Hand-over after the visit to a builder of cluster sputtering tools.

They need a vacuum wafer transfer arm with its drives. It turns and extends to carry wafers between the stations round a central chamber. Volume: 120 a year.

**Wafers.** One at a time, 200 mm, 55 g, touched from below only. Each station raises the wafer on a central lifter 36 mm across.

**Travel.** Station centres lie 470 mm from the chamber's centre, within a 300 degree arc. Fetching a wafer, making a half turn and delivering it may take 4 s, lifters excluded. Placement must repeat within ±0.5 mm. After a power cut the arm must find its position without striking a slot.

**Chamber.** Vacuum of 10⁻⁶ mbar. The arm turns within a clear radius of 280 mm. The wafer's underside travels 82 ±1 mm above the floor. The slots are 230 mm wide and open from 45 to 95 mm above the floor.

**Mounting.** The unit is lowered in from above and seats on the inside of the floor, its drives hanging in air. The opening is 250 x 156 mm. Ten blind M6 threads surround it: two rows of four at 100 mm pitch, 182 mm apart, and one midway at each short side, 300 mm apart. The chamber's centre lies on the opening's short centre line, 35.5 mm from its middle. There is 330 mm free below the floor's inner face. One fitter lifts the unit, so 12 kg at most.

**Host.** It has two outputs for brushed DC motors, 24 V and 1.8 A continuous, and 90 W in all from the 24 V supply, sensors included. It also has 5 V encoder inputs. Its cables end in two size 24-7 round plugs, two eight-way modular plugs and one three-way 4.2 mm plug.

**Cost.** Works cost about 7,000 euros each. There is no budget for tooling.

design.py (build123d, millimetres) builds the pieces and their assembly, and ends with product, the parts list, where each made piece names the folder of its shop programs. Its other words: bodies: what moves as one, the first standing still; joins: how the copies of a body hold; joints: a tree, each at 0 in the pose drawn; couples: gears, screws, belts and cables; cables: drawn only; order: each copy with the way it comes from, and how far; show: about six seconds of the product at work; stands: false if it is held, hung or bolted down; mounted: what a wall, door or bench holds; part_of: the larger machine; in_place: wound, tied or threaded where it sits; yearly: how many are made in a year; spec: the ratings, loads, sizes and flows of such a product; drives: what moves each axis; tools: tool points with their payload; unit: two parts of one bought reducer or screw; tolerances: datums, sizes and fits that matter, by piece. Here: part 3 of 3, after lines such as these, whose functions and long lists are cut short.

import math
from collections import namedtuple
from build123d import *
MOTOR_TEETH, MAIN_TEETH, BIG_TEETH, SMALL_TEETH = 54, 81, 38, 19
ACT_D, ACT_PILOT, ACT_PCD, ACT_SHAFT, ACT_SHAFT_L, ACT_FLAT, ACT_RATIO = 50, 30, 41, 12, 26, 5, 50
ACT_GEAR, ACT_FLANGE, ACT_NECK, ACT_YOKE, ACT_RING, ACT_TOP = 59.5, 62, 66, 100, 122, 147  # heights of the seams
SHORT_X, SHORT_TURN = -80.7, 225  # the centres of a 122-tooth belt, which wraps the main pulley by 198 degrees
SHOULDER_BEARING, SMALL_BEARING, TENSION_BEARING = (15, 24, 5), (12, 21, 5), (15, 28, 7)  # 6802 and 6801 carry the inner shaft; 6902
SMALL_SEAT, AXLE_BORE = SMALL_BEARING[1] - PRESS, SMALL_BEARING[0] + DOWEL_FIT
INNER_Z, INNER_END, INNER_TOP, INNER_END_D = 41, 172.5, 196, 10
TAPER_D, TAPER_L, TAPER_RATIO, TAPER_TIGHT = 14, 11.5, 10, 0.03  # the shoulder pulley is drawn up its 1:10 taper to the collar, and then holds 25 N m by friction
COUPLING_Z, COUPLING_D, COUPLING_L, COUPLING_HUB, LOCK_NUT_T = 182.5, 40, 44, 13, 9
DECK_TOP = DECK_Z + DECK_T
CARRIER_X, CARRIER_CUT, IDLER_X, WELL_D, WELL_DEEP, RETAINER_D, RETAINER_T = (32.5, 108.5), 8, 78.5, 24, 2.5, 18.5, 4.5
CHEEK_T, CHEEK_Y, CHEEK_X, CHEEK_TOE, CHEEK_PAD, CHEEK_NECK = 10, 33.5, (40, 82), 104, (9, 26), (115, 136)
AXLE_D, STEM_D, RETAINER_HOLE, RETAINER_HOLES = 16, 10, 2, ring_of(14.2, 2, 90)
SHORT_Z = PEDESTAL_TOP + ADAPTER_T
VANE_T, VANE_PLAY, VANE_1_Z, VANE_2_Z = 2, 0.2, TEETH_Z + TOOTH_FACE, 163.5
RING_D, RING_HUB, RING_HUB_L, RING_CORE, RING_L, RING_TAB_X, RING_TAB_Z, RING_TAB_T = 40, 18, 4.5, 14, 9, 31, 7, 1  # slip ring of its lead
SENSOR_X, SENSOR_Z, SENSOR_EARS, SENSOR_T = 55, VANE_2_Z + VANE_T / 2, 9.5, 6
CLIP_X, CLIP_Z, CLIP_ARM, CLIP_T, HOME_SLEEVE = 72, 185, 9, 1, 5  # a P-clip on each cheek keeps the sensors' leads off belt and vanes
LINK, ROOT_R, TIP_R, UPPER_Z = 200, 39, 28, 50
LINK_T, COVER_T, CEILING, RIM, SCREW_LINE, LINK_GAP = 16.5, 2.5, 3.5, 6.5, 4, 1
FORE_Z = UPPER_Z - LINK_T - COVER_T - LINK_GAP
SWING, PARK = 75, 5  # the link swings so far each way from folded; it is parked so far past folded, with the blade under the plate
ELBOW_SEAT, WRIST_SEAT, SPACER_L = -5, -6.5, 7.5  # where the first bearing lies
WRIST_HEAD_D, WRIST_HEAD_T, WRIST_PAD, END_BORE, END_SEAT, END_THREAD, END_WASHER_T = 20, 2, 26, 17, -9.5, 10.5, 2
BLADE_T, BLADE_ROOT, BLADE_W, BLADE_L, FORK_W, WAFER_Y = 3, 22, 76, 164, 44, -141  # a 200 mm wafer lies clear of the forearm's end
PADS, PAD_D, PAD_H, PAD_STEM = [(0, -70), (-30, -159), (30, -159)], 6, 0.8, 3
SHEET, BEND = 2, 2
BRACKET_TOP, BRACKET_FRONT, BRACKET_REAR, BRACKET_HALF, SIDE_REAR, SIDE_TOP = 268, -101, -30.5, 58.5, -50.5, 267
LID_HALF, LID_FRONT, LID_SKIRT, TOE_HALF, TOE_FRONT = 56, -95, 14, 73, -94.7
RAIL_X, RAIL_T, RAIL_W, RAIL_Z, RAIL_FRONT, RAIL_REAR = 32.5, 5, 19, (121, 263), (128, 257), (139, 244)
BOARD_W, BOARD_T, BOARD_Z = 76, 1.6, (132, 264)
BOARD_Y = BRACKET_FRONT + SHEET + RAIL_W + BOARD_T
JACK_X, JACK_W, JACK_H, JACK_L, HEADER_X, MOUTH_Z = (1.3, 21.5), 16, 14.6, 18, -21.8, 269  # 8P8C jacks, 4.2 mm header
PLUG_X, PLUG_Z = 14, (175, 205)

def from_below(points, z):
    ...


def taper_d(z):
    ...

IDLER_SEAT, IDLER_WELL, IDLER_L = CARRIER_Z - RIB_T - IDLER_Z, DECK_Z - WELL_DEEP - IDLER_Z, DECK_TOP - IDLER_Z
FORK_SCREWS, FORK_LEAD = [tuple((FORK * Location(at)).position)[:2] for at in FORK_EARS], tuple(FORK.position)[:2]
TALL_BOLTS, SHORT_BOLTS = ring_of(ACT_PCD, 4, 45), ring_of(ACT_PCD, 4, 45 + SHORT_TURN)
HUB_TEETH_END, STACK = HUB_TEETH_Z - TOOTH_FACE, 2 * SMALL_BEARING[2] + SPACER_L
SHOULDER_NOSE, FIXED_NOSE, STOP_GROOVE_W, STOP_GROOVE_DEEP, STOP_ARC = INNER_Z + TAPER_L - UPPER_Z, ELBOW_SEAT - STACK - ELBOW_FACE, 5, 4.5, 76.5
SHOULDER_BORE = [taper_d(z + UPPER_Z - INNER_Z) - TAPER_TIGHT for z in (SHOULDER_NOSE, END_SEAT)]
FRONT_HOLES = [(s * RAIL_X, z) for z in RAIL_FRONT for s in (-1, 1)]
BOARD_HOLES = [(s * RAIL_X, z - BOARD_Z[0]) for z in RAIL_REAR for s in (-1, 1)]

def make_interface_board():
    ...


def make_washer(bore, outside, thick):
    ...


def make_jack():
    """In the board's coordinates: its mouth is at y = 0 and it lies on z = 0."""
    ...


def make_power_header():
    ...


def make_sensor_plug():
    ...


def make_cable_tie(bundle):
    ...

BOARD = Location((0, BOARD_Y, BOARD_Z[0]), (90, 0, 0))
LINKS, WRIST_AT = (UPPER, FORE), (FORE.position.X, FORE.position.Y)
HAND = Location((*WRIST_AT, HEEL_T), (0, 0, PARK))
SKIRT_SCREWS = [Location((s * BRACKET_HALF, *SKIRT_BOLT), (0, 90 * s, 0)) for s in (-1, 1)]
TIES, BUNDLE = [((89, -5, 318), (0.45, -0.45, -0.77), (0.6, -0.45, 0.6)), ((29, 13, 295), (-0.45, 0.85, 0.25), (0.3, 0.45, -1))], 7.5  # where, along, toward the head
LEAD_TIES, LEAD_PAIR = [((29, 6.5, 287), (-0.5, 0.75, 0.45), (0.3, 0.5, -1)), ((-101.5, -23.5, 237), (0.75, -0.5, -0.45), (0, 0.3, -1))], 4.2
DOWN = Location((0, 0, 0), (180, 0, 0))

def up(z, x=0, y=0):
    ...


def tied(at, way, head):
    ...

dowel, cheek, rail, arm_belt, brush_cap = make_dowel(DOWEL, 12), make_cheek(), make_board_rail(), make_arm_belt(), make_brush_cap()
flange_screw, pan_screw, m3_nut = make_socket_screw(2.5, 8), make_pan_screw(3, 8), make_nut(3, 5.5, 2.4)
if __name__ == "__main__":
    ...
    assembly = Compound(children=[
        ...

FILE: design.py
        *[place * up(LID_HALF - BRACKET_HALF) * make_washer(3.2, 7, 0.5) for place in SKIRT_SCREWS],  # Skirt washer
        *[place * up(LID_HALF - BRACKET_HALF - SHEET) * DOWN * m3_nut for place in SKIRT_SCREWS],  # Skirt nut
        *[up(RAIL_Z[0], s * RAIL_X, BRACKET_FRONT + SHEET + RAIL_W / 2) * rail for s in (-1, 1)],  # Board rail
        *[Location((x, BRACKET_FRONT, z), (90, 0, 0)) * make_washer(3.2, 7, 0.5) for x, z in FRONT_HOLES[:2] + FRONT_HOLES[3:]],  # Front washer
        *[Location((x, BRACKET_FRONT - 0.5, z), (90, 0, 0)) * pan_screw for x, z in FRONT_HOLES[:2] + FRONT_HOLES[3:]],  # Front screw
        BOARD * make_interface_board(),  # Interface board-1
        *[BOARD * place * pan_screw for place in from_below(BOARD_HOLES, 0)],  # Board screw
        *[BOARD * up(BOARD_T, x, MOUTH_Z - BOARD_Z[0]) * make_jack() for x in JACK_X],  # Modular jack
        BOARD * up(BOARD_T, HEADER_X, MOUTH_Z - BOARD_Z[0]) * make_power_header(),  # Power header-1
        *[BOARD * up(0, PLUG_X, z - BOARD_Z[0]) * DOWN * make_sensor_plug() for z in PLUG_Z],  # Sensor plug
        *[tied(*tie) * make_cable_tie(BUNDLE) for tie in TIES],  # Cable tie
        *[tied(*tie) * make_cable_tie(LEAD_PAIR) for tie in LEAD_TIES],  # Lead tie
    ])

# ---- The product
def n(name, *numbers):
    """Copies by number; n("Screw", 1, 4) is Screw-1 to Screw-4."""
    first, last = (numbers[0], numbers[-1]) if numbers else (1, 1)
    return [f"{name}-{k}" for k in range(first, last + 1)]


def made(folder, material, finish, **more):
    return {"folder": folder, "material": material, "finish": finish, **more}


def bought(name, material, finish, grams, **more):
    return {"bought": name, "material": material, "finish": finish, "grams": grams, **more}


def thread(male, d, pitch, a, b):
    return {"male": male, "d": d, "pitch": pitch, "from": list(a), "to": list(b)}


def held(size, dia, *heights):
    """Round faces of a turned piece that are held closer than the general tolerance."""
    return {"general": "ISO 2768-mK", "features": [{"at": [0, 0, z], "d": round(dia, 3), "size": size} for z in heights]}


def standard(name, finish="stainless steel"):
    return {"bought": name, "finish": finish}


ALU, SHEET_ALU, STEEL, SHEET_STEEL, SHAFT_STEEL = "aluminium 6061-T6", "aluminium 5052-H32", "stainless steel 303", "stainless steel 304", "stainless steel 420"
CLEAN_STEEL = SHEET_STEEL  # in the vacuum, where the sulphur of 303 would outgas
BARE, BRIGHT = "aluminium", "stainless steel"
SERVO = "DC servo actuator RH-14C-6002, 24 V 20 W, strain wave gearbox 50:1, 1000-line encoder"
OUTER_SEAL, INNER_SEAL = "magnetic-fluid rotary seal stage 33 x 42 x 24", "magnetic-fluid rotary seal stage 14 x 24 x 18, poles bonded in a non-magnetic case"
SLIP_RING, BALL_6807 = "pancake slip ring, 3 ways, 2 A, bore 10, 40 x 9, with leads", "thin section ball bearing 6807, 35 x 47 x 7, stainless, vacuum grease"
RECEPTACLE, BALL_6806 = "box receptacle MS3102A24-7P, 16 pins, 13 A", "thin section ball bearing 6806, 30 x 42 x 7, stainless, vacuum grease"


def actuator(k, body):
    """The copies of actuator k that belong to its case, its output or its rotor."""
    each = {"case": {"Gear housing": 1, "Circular spline": 1, "Output bearing outer ring": 2, "Motor flange": 1, "Flange screw": 8, "Motor yoke": 1, "Motor magnets": 1,
                     "Rotor bearing outer ring": 2, "Brush ring": 1, "Brush cap": 4, "Ring plug": 1, "Lead grommet": 1, "Encoder reader": 1, "Encoder cap": 1, "Encoder cap screw": 2},
            "output": {"Flexspline": 1, "Output bearing inner ring": 2},
            "rotor": {"Armature": 1, "Wave generator": 1, "Rotor bearing inner ring": 2, "Encoder disc": 1}}
    return [c for part in body.split() for name, count in each[part].items() for c in n(name, (k - 1) * count + 1, k * count)]


def bearing(k, name="Bearing"):
    return [f"{name} outer ring-{k}", f"{name} inner ring-{k}"]


def seal(name):
    return [*n(name, 1, 2), f"{name} magnet-1", *n(f"{name} O-ring", 1, 2)]


ABOVE, BELOW, FRONT, REAR = [0, 0, 1], [0, 0, -1], [0, -1, 0], [0, 1, 0]


def put(copies, way=None, travel=20):
    step = {"put": [copies] if isinstance(copies, str) else copies}
    return {**step, "from": way, "travel": travel} if way else step


def hinge(name, on, moves, x, z, limits=None, y=0):
    return {"name": name, "type": "hinge", "on": on, "moves": moves, "at": [x, y, z], "axis": [0, 0, 1], **({"range": limits} if limits else {})}


ENCODER_CABLE, LEAD_WIRE, SLEEVING, SENSOR_LEAD = 4.4, 1.9, 7.5, 2.2
TALL_SLEEVE = [(30, 22, 249), (35, 6, 245), (37, -14, 242), (36, -33, 241)]
SHORT_SLEEVE = [(-90, -36, 228), (-78, -41, 227), (-66, -44.5, 225), (-54, -45, 225)]
TALL_ENCODER = [(4, 4, 369), (13, 13, 369), (25, 21, 369), (38, 19, 365), (54, 12, 354), (74, 3, 334), (89, -4, 317), (95, -12, 303), (93, -23, 293), (83, -29, 285), (70, -30, 282),
                (56, -25, 283), (43, -14, 287), (35, -1, 292), (29, 13, 296), (20, 29, 295), (12, 43, 281), (15, 42, 262), *TALL_SLEEVE, (32, -50, 243), (31, -58, 255)]
TALL_PLUS = [(11, 9, 342), (16, 15, 342), (21, 23, 347), (29, 23, 354), (41, 12, 350), (58, 4, 339), (76, -2, 329), (87, -7, 319), (95, -15, 309), (99, -23, 297), (93, -25, 287), (81, -22, 280),
             (64, -18, 278), (48, -9, 282), (37, 0, 284), (29.5, 7, 286.5), (29, 13.5, 292.5), (22, 28, 291), (15, 40, 279), (18, 39, 263), *TALL_SLEEVE, (34, -46, 244), (31, -50, 255)]
TALL_MINUS = [(9, 11, 342), (15, 17, 343), (20, 26, 349), (28, 26, 357), (40, 17, 354), (57, 6, 343), (76, 0, 333), (89, -6, 321), (93, -14, 311), (89, -17, 304), (75, -14, 298), (54, -8, 293),
              (42, -3, 291), (34, 0.5, 287.5), (28.5, 6, 287.5), (27, 12.5, 293.5), (19, 28, 291), (12, 39, 279), (15, 38, 263), *TALL_SLEEVE, (30, -46, 244), (27, -54, 255)]
SHORT_ENCODER = [(-80.5, -8, 298), (-80.5, -17, 298), (-77, -23, 290), (-71, -28, 275), (-62, -33, 256), (-54, -38, 243), (-42, -44, 238), (-33, -48, 246), (-31, -49, 255)]
SHORT_PLUS = [(-79.5, -14, 271), (-79, -21, 271), (-80, -25, 264), (-76, -28, 256), (-66, -31, 245), (-51, -37, 233), (-53, -44, 226), (-66, -45, 226), (-78, -41, 227), (-89, -36, 228),
              (-101, -30, 229), (-111, -24, 229), (-113, -19, 235), (-106, -21, 239), (-97, -28, 234), (-89, -34, 230), (-78, -39, 229), (-66, -43, 226.5), (-54, -44, 226.5), (-45, -49, 232), (-37, -53, 242), (-34.7, -53.7, 255)]
SHORT_MINUS = [(-81.5, -14, 271), (-82, -21, 271), (-84, -24, 262), (-80, -28, 253), (-68, -32, 242), (-51, -39, 231), (-53, -45, 224), (-67, -46, 223.5), (-79, -43, 225), (-90, -38, 226),
               (-102, -32, 227), (-113, -26, 228), (-115, -19, 235), (-107, -19, 241), (-96, -26, 235), (-88, -33, 228), (-77, -39, 226), (-65, -43, 224), (-54, -44, 223.5), (-43, -51, 228), (-31, -55, 241), (-27.3, -53.7, 255)]
CLIPPED = [(CLIP_X, s * CHEEK_Y - CHEEK_T / 2 - HOME_SLEEVE / 2 - CLIP_T, CLIP_Z - CLIP_ARM) for s in (1, -1)]
HOME_RUN = [(65, 25, 176), CLIPPED[0], (80, 25, 176), (104, 14, 177), (117, -10, 176), (110, -30, 176), (99, -37, 176), (82, -42, 176), CLIPPED[1], (63, -42, 176), (38, -46, 193)]
ROTATION_HOME = [(SENSOR_X, 3, SENSOR_Z), (55, 11, 166), (58, 21, 173), *HOME_RUN, (19, -53, 203), (PLUG_X, BOARD_Y + 10, PLUG_Z[1])]
EXTENSION_HOME = [(14, 14, INNER_END + RING_TAB_Z), (22, 20, 179.5), (36, 24, 178), (52, 25, 176), *HOME_RUN, (24, -52, 193), (16, -60, 180), (PLUG_X, BOARD_Y + 10, PLUG_Z[0])]
EXTENSION_LEAD = [(*FORK_LEAD, VANE_2_Z), (*FORK_LEAD, 166), (0, -29, 170.5), (0, -24, 173), (0, -16, 174.5), (0, -RING_HUB / 2, INNER_END + RING_HUB_L / 2)]


def cable(d, finish, *points, on="frame"):
    ways = [Vector(points[min(k + 1, len(points) - 1)]) - Vector(points[max(k - 1, 0)]) for k in range(len(points))]
    return {"d": d, "finish": finish, "through": [[on, list(p), [round(c, 2) for c in w.normalized()]] for p, w in zip(points, ways)]}


product = {
    "name": "Vacuum wafer transfer arm",
    "yearly": 120,
    "part_of": "cluster sputtering tool",
    "stands": False,
    "mounted": ["Base plate-1"],
    "pieces": {
        "Base plate": made("base_plate", ALU, BARE),
        "Seal housing": made("seal_housing", CLEAN_STEEL, BRIGHT),
        "Housing cap": made("housing_cap", STEEL, BRIGHT),
        "Housing sleeve": made("housing_sleeve", CLEAN_STEEL, BRIGHT),
        "Outer shaft": made("outer_shaft", SHAFT_STEEL, BRIGHT),
        "Inner shaft": made("inner_shaft", SHAFT_STEEL, BRIGHT),
        "Main pulley": made("main_pulley", ALU, BARE),
        "Motor pulley": made("motor_pulley", ALU, BARE),
        "Extension vane": made("extension_vane", ALU, BARE),
        "Rotation vane": made("rotation_vane", SHEET_STEEL, BRIGHT),
        "Preload nut": made("preload_nut", STEEL, BRIGHT),
        "Sensor post": made("sensor_post", SHEET_ALU, BARE),
        "Cheek": made("cheek", ALU, BARE),
        "Idler carrier": made("idler_carrier", ALU, BARE),

        "Idler axle": made("idler_axle", STEEL, BRIGHT, threads=[thread(True, STEM_D, 1, (0, 0, IDLER_WELL - 0.5), (0, 0, IDLER_L))]),
        "Idler retainer": made("idler_retainer", STEEL, BRIGHT, threads=[thread(False, STEM_D, 1, (0, 0, 0), (0, 0, RETAINER_T))]),
        "Raised plate": made("raised_plate", ALU, BARE),
        "Pedestal": made("pedestal", ALU, BARE),
        "Motor adapter": made("motor_adapter", STEEL, BRIGHT),
        "Upper arm": made("upper_arm", ALU, BARE),
        "Upper arm cover": made("upper_arm_cover", SHEET_ALU, BARE),
        "Forearm": made("forearm", ALU, BARE),
        "Forearm cover": made("forearm_cover", SHEET_ALU, BARE),
        "Shoulder pulley": made("shoulder_pulley", ALU, BARE),
        "Elbow pulley": made("elbow_pulley", ALU, BARE),
        "Fixed pulley": made("fixed_pulley", ALU, BARE),
        "Wrist pulley": made("wrist_pulley", ALU, BARE),
        "Elbow axle": made("elbow_axle", CLEAN_STEEL, BRIGHT),
        "Wrist axle": made("wrist_axle", CLEAN_STEEL, BRIGHT),
        "Bearing spacer": made("bearing_spacer", CLEAN_STEEL, BRIGHT),
        "Eccentric": made("eccentric", CLEAN_STEEL, BRIGHT),
        "Blade": made("blade", ALU, BARE),
        "Tip flag": made("tip_flag", SHEET_STEEL, BRIGHT),
        "Bracket": made("bracket", SHEET_ALU, "#b3972e aluminium"),
        "Board rail": made("board_rail", ALU, BARE),
        "Interface board": made("interface_board", "FR4", "black plastic"),
        "Gear housing": bought(SERVO, "steel", "#55575a steel", 250, threads=[thread(False, 4, 0.7, (x, y, 0), (x, y, 10)) for x, y in TALL_BOLTS]),
        "Circular spline": bought(SERVO, "steel", "blackened steel", 17),
        "Flexspline": bought(SERVO, "steel", "steel", 70),
        "Output bearing outer ring": bought(SERVO, "steel", "steel", 14),
        "Output bearing inner ring": bought(SERVO, "steel", "steel", 7),
        "Wave generator": bought(SERVO, "steel", "steel", 35),
        "Motor flange": bought(SERVO, "aluminium", BARE, 20),
        "Flange screw": bought(SERVO, "steel", "blackened steel", 0.5),
        "Motor yoke": bought(SERVO, "steel", "#77746f steel", 76),
        "Motor magnets": bought(SERVO, "samarium cobalt", "dark grey paint", 60),
        "Armature": bought(SERVO, "copper", "copper", 110),
        "Rotor bearing outer ring": bought(SERVO, "steel", "steel", 3),
        "Rotor bearing inner ring": bought(SERVO, "steel", "steel", 1.5),
        "Brush ring": bought(SERVO, "aluminium", BARE, 28),
        "Brush cap": bought(SERVO, "bakelite", "black plastic", 3),
        "Ring plug": bought(SERVO, "PA6", "black plastic", 0.3),
        "Lead grommet": bought(SERVO, "PA6", "black plastic", 0.2),
        "Encoder disc": bought(SERVO, "glass", BRIGHT, 3),
        "Encoder reader": bought(SERVO, "FR4", "green plastic", 6),
        "Encoder cap": bought(SERVO, "steel", "black paint", 35),
        "Encoder cap screw": bought(SERVO, "steel", "#6f6a5c steel", 0.8),
        "Main O-ring": bought("O-ring FKM 272 x 3.55, ISO 3601", "rubber FKM", "black rubber", 16),
        "Flange O-ring": bought("O-ring FKM 55 x 2.5", "rubber FKM", "black rubber", 1.5),
        "Outer seal": bought(OUTER_SEAL, "stainless steel 420", BRIGHT, 28),
        "Outer seal magnet": bought(OUTER_SEAL, "neodymium", "nickel", 21),
        "Outer seal O-ring": bought(OUTER_SEAL, "rubber FKM", "black rubber", 0.4),
        "Inner seal case": bought(INNER_SEAL, CLEAN_STEEL, BRIGHT, 17),
        "Inner seal": bought(INNER_SEAL, "stainless steel 420", BRIGHT, 5.5),
        "Inner seal magnet": bought(INNER_SEAL, "neodymium", "nickel", 5),
        "Inner seal O-ring": bought(INNER_SEAL, "rubber FKM", "black rubber", 0.2),
        "Main bearing outer ring": bought(BALL_6806, "stainless steel 440C", "ground steel", 15),
        "Main bearing inner ring": bought(BALL_6806, "stainless steel 440C", "ground steel", 10),
        "Root bearing outer ring": bought(BALL_6807, "stainless steel 440C", "ground steel", 17),
        "Root bearing inner ring": bought(BALL_6807, "stainless steel 440C", "ground steel", 11),
        "Wave washer": bought("wave spring washer for 47 mm bearings, 46.6 x 39.2 x 0.6, free height 3.9, 90 N", "stainless spring steel 301", BRIGHT, 2.3, flexible=True),
        "Bearing outer ring": standard("BEARING 6801"),  # the 6801, 6802 and 6902 bearings are bought in stainless steel, with fluorinated grease for the vacuum
        "Bearing inner ring": standard("BEARING 6801"),
        "Shoulder bearing outer ring": standard("BEARING 6802"),
        "Shoulder bearing inner ring": standard("BEARING 6802"),
        "Tension roller": standard("BEARING 6902"),
        "Key": bought("parallel key DIN6885 A 4 x 4 x 12, steel C45", "steel C45", "bright steel", 1.4),
        "Hub key": bought("parallel key DIN6885 A 3 x 3 x 8, stainless", "stainless steel 316", BRIGHT, 0.5),
        "Lock nut": bought("self-locking bearing nut KMK6, M30x1.5", "steel", "blackened steel", 55, threads=[thread(False, 30, 1.5, (0, 0, 0), (0, 0, LOCK_NUT_T))]),
        "Shaft nut": standard("ISO4035 M12x1"),
        "Coupling": bought("bellows coupling with clamp hubs and screws, 40 x 44, bores 10 and 12, 10 N m rated, 15 peak", "aluminium", BARE, 80),
        "Drive belt": bought("timing belt round-tooth 3 mm (3GT), 9 wide, endless, 366 long, 122 teeth", "rubber", "black rubber", 9, flexible=True),
        "Arm belt": bought("timing belt round-tooth 5 mm (5GT), 9 wide, endless, 550 long, 110 teeth, FKM for vacuum", "rubber FKM", "black rubber", 26, flexible=True),
        "Wafer pad": bought("push-in wafer pad 6 mm, FKM", "rubber FKM", "black rubber", 0.1),
        "Home sensor": bought("slotted photo sensor 24 V NPN, 5 mm slot, with lead", "PBT-GF30", "black plastic", 10),
        "Extension sensor": bought("slotted photo sensor 24 V NPN, L type, 6 mm slot, with lead", "PBT-GF30", "black plastic", 3),
        "Slip ring rotor": bought(SLIP_RING, "aluminium", BARE, 4, threads=[thread(False, 3, 0.5, (0, RING_HUB / 2, RING_HUB_L / 2), (0, INNER_END_D / 2, RING_HUB_L / 2))]),
        "Slip ring stator": bought(SLIP_RING, "PBT-GF30", "black plastic", 9),
        "Receptacle": bought(RECEPTACLE, "aluminium", "#6b6960 steel", 38),
        "Receptacle insert": bought(RECEPTACLE, "bakelite", "#33332f plastic", 15),
        "Receptacle pins": bought(RECEPTACLE, "brass", "brass", 9),
        "Modular jack": bought("modular jack 8P8C, right angle", "PBT-GF30", "black plastic", 4),
        "Power header": bought("header 3-way 4.2 mm, right angle, 9 A", "PA6", "#e4e2d2 plastic", 2),
        "Sensor plug": bought("header with keyed plug, 3-way 2.5 mm", "PA6", "white plastic", 1),
        "Cable clip": bought("P-clip 5 mm, nylon, 9.5 wide, M4", "pa66", "black plastic", 0.5),
        **{name: bought("cable tie 2.5 x 100, nylon, 80 N", "pa66", "black plastic", 0.3, flexible=True) for name in ("Cable tie", "Lead tie")},
        "End washer": bought("heavy washer DIN7349 M5, 15 x 2, stainless", SHEET_STEEL, BRIGHT, 2.4),
        "Shoulder washer": bought("heavy washer DIN7349 M6, 17 x 3, stainless", SHEET_STEEL, BRIGHT, 4.6),
        # Screws in the air take thread locker. Those in the arm's blind holes are bought vented, so that they trap no air; their bores are left out
        **{name: standard("ISO4762 M4x16") for name in ("Housing screw", "Cheek screw", "Pedestal screw")},
        **{name: standard("ISO4762 M4x12") for name in ("Plate screw", "Adapter screw")},
        **{name: standard("ISO4762 M4x8") for name in ("Bracket screw", "Clip screw")},
        **{name: standard("ISO4762 M3x5") for name in ("Vane screw", "Stator screw")},
        **{name: standard("ISO4032 M3") for name in ("Receptacle nut", "Skirt nut")},
        **{name: standard("ISO7089 M3") for name in ("Front washer", "Skirt washer")},
        "Sensor screw": standard("ISO4762 M3x6"),
        "Receptacle screw": standard("ISO4762 M3x8"),
        **{name: standard("ISO10642 M3x8") for name in ("Cover screw", "Elbow screw", "Skirt screw")},
        **{name: standard("ISO10642 M3x10") for name in ("Root screw", "Blade screw")},
        **{name: standard("ISO7045 M3x8") for name in ("Front screw", "Board screw")},
        **{name: standard("ISO7089 M4") for name in ("Clamp washer", "Adapter washer")},
        "Stand dowel": standard("ISO2338 4x12"),
        "Vane dowel": standard("ISO2338 4x8"),
        "Stop pin": bought("hardened dowel pin 4 m6 x 12, stainless C1, ISO 8734", "hardened stainless steel, 50 HRC", "ground steel", 1.2),
        "Key screw": standard("ISO4026 M3x3"),
        "Post screw": standard("ISO4762 M4x10"),
        "Cap screw": standard("ISO4762 M3x10"),
        "Flag screw": standard("ISO4762 M2x6", "blackened steel"),
        "Actuator screw": standard("ISO10642 M4x12"),
        "Clamp screw": standard("ISO4762 M4x20"),
        "Eccentric screw": standard("ISO7380 M4x14"),
        "Shoulder screw": standard("ISO7380 M6x12"),
        "End screw": standard("ISO7380 M5x10"),
        "Set screw": standard("ISO4026 M4x6"),
        "Jack screw": standard("ISO4026 M3x5"),
        "Slip ring screw": standard("ISO4026 M3x4"),
        "Guide pin": standard("ISO2338 5x8"),
    },
    "tolerances": {  # the hubs' bearing seats come to 21 M6
        **{hub: held("JS6", SMALL_SEAT, seat - SMALL_BEARING[2] / 2, seat - STACK + SMALL_BEARING[2] / 2) for hub, seat in (("Elbow pulley", ELBOW_SEAT), ("Wrist pulley", WRIST_SEAT))},
        **{axle: held("h6", SMALL_BEARING[0], seat - STACK / 2) for axle, seat in (("Elbow axle", ELBOW_SEAT), ("Wrist axle", WRIST_SEAT))},
        "Shoulder pulley": held("JS6", sum(SHOULDER_BORE) / 2, (SHOULDER_NOSE + END_SEAT) / 2),
        "Inner shaft": held("js6", taper_d(TAPER_L / 2), TAPER_L / 2),
    },
    "bodies": {
        "frame": ["Base plate-1"],
        "inner shaft": ["Inner shaft-1", "Hub key-1", "Shoulder pulley-1", "Shoulder washer-1", "Shoulder screw-1", "Preload nut-1", "Rotation vane-1", "Extension sensor-1",
                        *n("Vane screw", 1, 2), "Shaft nut-1", "Slip ring rotor-1", "Slip ring screw-1", "Coupling-1", "Shoulder bearing inner ring-1", "Bearing inner ring-1",
                        *actuator(1, "output")],
        "upper arm": ["Upper arm-1", "Outer shaft-1", "Key-1", "Main pulley-1", "Key screw-1", "Vane dowel-1", "Extension vane-1", "Lock nut-1", "Inner seal case-1", *seal("Inner seal"),
                      "Root bearing inner ring-1", "Main bearing inner ring-1", "Shoulder bearing outer ring-1", "Bearing outer ring-1", *n("Root screw", 1, 6), "Stop pin-1",
                      "Tip flag-1", "Flag screw-1", "Elbow axle-1", *n("Bearing inner ring", 2, 3), "Bearing spacer-1", "Fixed pulley-1", "End washer-1", "End screw-1",
                      "Arm belt-1", "Eccentric-1", "Tension roller-1", "Eccentric screw-1", "Upper arm cover-1", *n("Cover screw", 1, 9)],
        "forearm": ["Forearm-1", "Elbow pulley-1", *n("Bearing outer ring", 2, 3), *n("Elbow screw", 1, 4), "Wrist axle-1", *n("Bearing inner ring", 4, 5), "Bearing spacer-2",
                    "End washer-2", "End screw-2", "Arm belt-2", "Eccentric-2", "Tension roller-2", "Eccentric screw-2", "Forearm cover-1", *n("Cover screw", 10, 18)],
        "blade": ["Blade-1", "Wrist pulley-1", *n("Bearing outer ring", 4, 5), *n("Blade screw", 1, 3), *n("Jack screw", 1, 3), *n("Wafer pad", 1, 3)],
        "motor pulley": ["Motor pulley-1", *n("Set screw", 1, 2), *actuator(2, "output")],
        "rotation rotor": actuator(1, "rotor"),
        "extension rotor": actuator(2, "rotor"),
    },
    "joins": [
        ["Main O-ring-1", "Base plate-1", "press"],  # it is stretched onto the groove's inner wall, and the chamber floor squeezes it
        ["Coupling-1", "Inner shaft-1", "clamp"], ["Coupling-1", "Flexspline-1", "clamp"],
        ["Stop pin-1", "Outer shaft-1", "press"], ["Key-1", "Outer shaft-1", "press"], ["Hub key-1", "Inner shaft-1", "press"], ["Vane dowel-1", "Main pulley-1", "press"],
        ["Fixed pulley-1", "Elbow axle-1", "press"], ["Shoulder bearing inner ring-1", "Inner shaft-1", "press"],
        *[[pin, "Idler carrier-1", "press"] for pin in n("Guide pin", 1, 4)],
        *[[pin, host, "press"] for pin, host in zip(n("Stand dowel", 1, 4), ["Base plate-1", "Base plate-1", "Cheek-1", "Cheek-2"])],
        *[[pad, "Blade-1", "press"] for pad in n("Wafer pad", 1, 3)],
        *[[f"{ring} ring-1", "Outer shaft-1", "press"] for ring in ("Root bearing inner", "Main bearing inner", "Shoulder bearing outer", "Bearing outer")],
        *[[ring, hub, "press"] for ring, hub in zip(n("Bearing outer ring", 2, 5), 2 * ["Elbow pulley-1"] + 2 * ["Wrist pulley-1"])],
        *[[f"Tension roller-{k}", f"Eccentric-{k}", "press"] for k in (1, 2)],
        *[[part, "Interface board-1", "solder"] for part in n("Modular jack", 1, 2) + n("Power header") + n("Sensor plug", 1, 2)],
    ],
    "joints": [
        hinge("rotation", "frame", "inner shaft", 0, DECK_TOP, [-165, 165]),
        hinge("extension", "inner shaft", "upper arm", 0, UPPER_Z, [PARK - SWING, PARK + SWING]),
        hinge("elbow", "upper arm", "forearm", -LINK, FORE_Z, [-2 * (PARK + SWING), 2 * (SWING - PARK)]),
        hinge("wrist", "forearm", "blade", WRIST_AT[0], FORE_Z - LINK_T, [PARK - SWING, PARK + SWING], WRIST_AT[1]),
        hinge("motor pulley", "frame", "motor pulley", SHORT_X, SHORT_Z),
        hinge("rotation rotor", "frame", "rotation rotor", 0, DECK_TOP + ACT_YOKE),
        hinge("extension rotor", "frame", "extension rotor", SHORT_X, SHORT_Z + ACT_YOKE),
    ],
    "couples": [  # each arm belt runs round a pulley that the link before it holds still, so the next link turns back and the blade keeps to a radius
        {"follows": "elbow", "drive": "extension", "ratio": -BIG_TEETH / SMALL_TEETH, "between": ["Elbow pulley-1", "Shoulder pulley-1"], "belt": "Arm belt-1"},
        {"follows": "wrist", "drive": "elbow", "ratio": -SMALL_TEETH / BIG_TEETH, "between": ["Wrist pulley-1", "Fixed pulley-1"], "belt": "Arm belt-2"},
        {"follows": "motor pulley", "drive": "extension", "ratio": MAIN_TEETH / MOTOR_TEETH, "between": ["Motor pulley-1", "Main pulley-1"], "belt": "Drive belt-1"},
        {"follows": "rotation rotor", "drive": "rotation", "ratio": -ACT_RATIO, "between": ["Wave generator-1", "Flexspline-1"], "unit": True},
        {"follows": "extension rotor", "drive": "motor pulley", "ratio": -ACT_RATIO, "between": ["Wave generator-2", "Flexspline-2"], "unit": True},
    ],
    "drives": [
        {"joint": "rotation", "by": ["Motor yoke-1", "Armature-1"], "rated": 3.2, "peak": 14, "speed": 240},  # its actuator gives 360, but the other one has to keep up through its belt
        {"joint": "extension", "by": ["Motor yoke-2", "Armature-2"], "rated": 4.6, "peak": 20, "speed": 240, "with": "rotation"},
    ],
    # Those speeds are for the empty blade. The pads hold a wafer by friction, so with one aboard the host keeps to 150 deg/s and 0.3 g.
    "tools": [{"on": "Blade-1", "at": list((HAND * up(-PAD_H, 0, WAFER_Y)).position), "payload_kg": 0.055}],
    # Rails, all from the host: 24 V PWM at 1.8 A (5.4 A peak) from one servo drive for each motor, on the two thick pins of its receptacle; 5 V at 0.2 A for each
    # encoder, whose A, B and Z pairs return on the thin pins; 24 V at 0.1 A on the three-way header, fused on the board, for the home sensors, whose signals
    # leave by the modular jacks; the extension sensor's three wires pass the slip ring. The right receptacle serves rotation, the left one extension.
    # The host's stop button cuts both drives. No brakes: the axes are upright.
    # In use the host holds each motor to its 1.8 A: against a blocked blade that pulls the drive belt with 125 N of its 180, and an arm belt with 150 N of its 250.
    "cables": [
        cable(ENCODER_CABLE, "black rubber", *TALL_ENCODER),
        cable(LEAD_WIRE, "#dcd8bc plastic", *TALL_PLUS),
        cable(LEAD_WIRE, "black plastic", *TALL_MINUS),
        cable(ENCODER_CABLE, "black rubber", *SHORT_ENCODER),
        cable(LEAD_WIRE, "#dcd8bc plastic", *SHORT_PLUS),
        cable(LEAD_WIRE, "black plastic", *SHORT_MINUS),
        cable(SLEEVING, "black rubber", *TALL_SLEEVE),
        cable(SLEEVING, "black rubber", *SHORT_SLEEVE),
        cable(SENSOR_LEAD, "#3a3c40 rubber", *ROTATION_HOME),
        cable(SENSOR_LEAD, "#3a3c40 rubber", *EXTENSION_HOME),
        cable(SENSOR_LEAD, "#3a3c40 rubber", *EXTENSION_LEAD, on="inner shaft"),
        cable(HOME_SLEEVE, "#3a3c40 rubber", *HOME_RUN),
    ],
    "order": [
        {"group": "inner shaft", "steps": [put("Inner shaft-1"), put(bearing(1, "Shoulder bearing"), ABOVE, 150), put("Hub key-1", [1, 0, 0])]},
        {"group": "outer shaft", "steps": [
            put("Outer shaft-1"), put("Stop pin-1", BELOW), put(bearing(1, "Root bearing"), ABOVE, 100), put(["Inner seal case-1", *seal("Inner seal")], BELOW, 40),
            put("@inner shaft", BELOW, 160), put(bearing(1), ABOVE, 50), put("Preload nut-1", ABOVE, 50)]},
        {"group": "feedthrough", "steps": [
            put("Seal housing-1"), put("Wave washer-1", BELOW), put("@outer shaft", BELOW, 150), put(seal("Outer seal"), ABOVE, 110), put("Housing sleeve-1", ABOVE, 90),
            put(bearing(1, "Main bearing"), ABOVE, 90), put("Housing cap-1", ABOVE, 80), put(n("Cap screw", 1, 4), ABOVE), put("Key-1", [1, 0, 0])]},
        *[{"group": f"cheek {k}", "steps": [put(f"Cheek-{k}"), put(f"Cable clip-{k}", FRONT), put(f"Clip screw-{k}", FRONT)]} for k in (1, 2)],
        {"group": "rotation vane", "steps": [put("Rotation vane-1"), put("Extension sensor-1", BELOW), put(n("Vane screw", 1, 2), BELOW)]},
        {"group": "sensor carrier", "steps": [
            put("Idler carrier-1"), put(n("Guide pin", 1, 4), ABOVE), put("Idler axle-1", BELOW, 30), put("Idler retainer-1", ABOVE),
            put("Sensor post-1", FRONT), put(n("Post screw", 1, 2), FRONT), put("Home sensor-1", REAR), put(n("Sensor screw", 1, 2), REAR)]},
        {"group": "rotation drive", "steps": [put(actuator(1, "case output rotor")), put("Raised plate-1", BELOW, 40), put(n("Actuator screw", 1, 4), BELOW)]},
        {"group": "extension drive", "steps": [
            put(actuator(2, "case output rotor")), put("Motor adapter-1", BELOW, 40), put(n("Actuator screw", 5, 8), BELOW), put("Motor pulley-1", BELOW, 30),
            put("Set screw-1", [1, 0, 0]), put("Set screw-2", REAR)]},
        {"group": "elbow", "steps": [put("Elbow pulley-1"), put(bearing(2), ABOVE), put("Bearing spacer-1", BELOW), put(bearing(3), BELOW)]},
        {"group": "wrist", "steps": [put("Wrist pulley-1"), put(bearing(4), ABOVE), put("Bearing spacer-2", BELOW), put(bearing(5), BELOW)]},
        *[{"group": f"tensioner {k}", "steps": [put(f"Eccentric-{k}"), put(f"Tension roller-{k}", ABOVE)]} for k in (1, 2)],
        {"group": "upper arm", "steps": [put("Upper arm-1"), put("Tip flag-1", ABOVE), put("Flag screw-1", ABOVE), put("Elbow axle-1", ABOVE, 40)]},
        {"group": "forearm", "steps": [put("Forearm-1"), put("Wrist axle-1", ABOVE, 30)]},
        {"group": "board", "steps": [
            put("Interface board-1"), put(n("Modular jack", 1, 2) + n("Power header"), FRONT), put(n("Sensor plug", 1, 2), REAR), put(n("Board rail", 1, 2), FRONT), put(n("Board screw", 1, 4), REAR)]},
        {"group": "bracket", "steps": [
            put("Bracket-1"), put(n("Skirt washer", 1, 2), BELOW),
            *[put(f"Skirt {part}-{k}", [s * way, 0, 0]) for k, s in ((1, -1), (2, 1)) for part, way in (("screw", 1), ("nut", -1))],
            {"put": ["@board"], "path": [[0, 0, -20], [0, 90, 0]]}, put(n("Front washer", 1, 3), FRONT), put(n("Front screw", 1, 3), FRONT),
            *[put([f"Receptacle-{k}", f"Receptacle insert-{k}", f"Receptacle pins-{k}"], ABOVE) for k in (1, 2)], put(n("Receptacle screw", 1, 4), ABOVE),
            {"put": n("Receptacle nut", 1, 4), "path": [[0, 0, -30], [0, 90, 0]]}]},
        put("Base plate-1"), put(n("Stand dowel", 1, 2), ABOVE), put("Flange O-ring-1", ABOVE), put("@feedthrough", ABOVE, 60), put(n("Housing screw", 1, 6), ABOVE, 60),
        put("Pedestal-1", ABOVE), put(n("Pedestal screw", 1, 4), ABOVE, 90), put("Main pulley-1", ABOVE, 80), put("Vane dowel-1", ABOVE),
        {"put": ["Drive belt-1"], "in_place": "threaded"},  # through the pedestal's window, then over the main pulley
        put("Extension vane-1", ABOVE, 60), put("Lock nut-1", ABOVE, 60), put("Key screw-1", [1, 0, 0]), put("@rotation vane", ABOVE, 50), put("Shaft nut-1", ABOVE, 40),
        put(["Slip ring rotor-1", "Slip ring stator-1"], ABOVE, 30), put("Slip ring screw-1", REAR),
        put("Coupling-1", ABOVE), put("@cheek 1", ABOVE, 160), put("@cheek 2", ABOVE, 160), put(n("Cheek screw", 1, 4), ABOVE), put(n("Stand dowel", 3, 4), ABOVE),
        put("@extension drive", ABOVE, 40), put(n("Adapter washer", 1, 4), ABOVE), put(n("Adapter screw", 1, 4), ABOVE),
        put("@sensor carrier", ABOVE, 100), put("Stator screw-1", REAR), put("@rotation drive", ABOVE, 40), put(n("Clamp washer", 1, 2), ABOVE),
        put(n("Plate screw", 1, 2) + n("Clamp screw", 1, 2), ABOVE),
        put("@upper arm", BELOW, 30), put(n("Root screw", 1, 6), BELOW, 30), put("Shoulder pulley-1", BELOW, 30), put("Shoulder washer-1", BELOW), put("Shoulder screw-1", BELOW),
        put("Arm belt-1", BELOW, 30), put("@elbow", BELOW, 30), put("@tensioner 1", BELOW), put("Eccentric screw-1", BELOW), put("Upper arm cover-1", BELOW), put(n("Cover screw", 1, 9), BELOW),
        put("@forearm", BELOW), put(n("Elbow screw", 1, 4), BELOW, 30), put("Fixed pulley-1", BELOW), put("End washer-1", BELOW), put("End screw-1", BELOW),
        put("Arm belt-2", BELOW, 30), put("@wrist", BELOW, 30), put("End washer-2", BELOW), put("End screw-2", BELOW), put("@tensioner 2", BELOW), put("Eccentric screw-2", BELOW),
        put("Forearm cover-1", BELOW), put(n("Cover screw", 10, 18), BELOW), put("Blade-1", BELOW), put(n("Blade screw", 1, 3), BELOW), put(n("Jack screw", 1, 3), BELOW), put(n("Wafer pad", 1, 3), BELOW),
        put("@bracket", ABOVE, 200), put(n("Bracket screw", 1, 4), ABOVE), {"put": n("Cable tie", 1, 2) + n("Lead tie", 1, 2), "in_place": "tied"}, put("Main O-ring-1", ABOVE, 320),
    ],
    "show": [{"move": {"extension": 75}, "seconds": 1.3}, {"move": {"extension": 0}, "seconds": 1.2}, {"move": {"rotation": 90}, "seconds": 1.1},
             {"move": {"extension": 75}, "seconds": 1.3}, {"move": {"extension": 0}, "seconds": 1.2}, {"move": {"rotation": 0}, "seconds": 1}],
    "spec": {"size": [420, 200, 380], "grams": 10300, "volts": 24, "watts": 90},
}
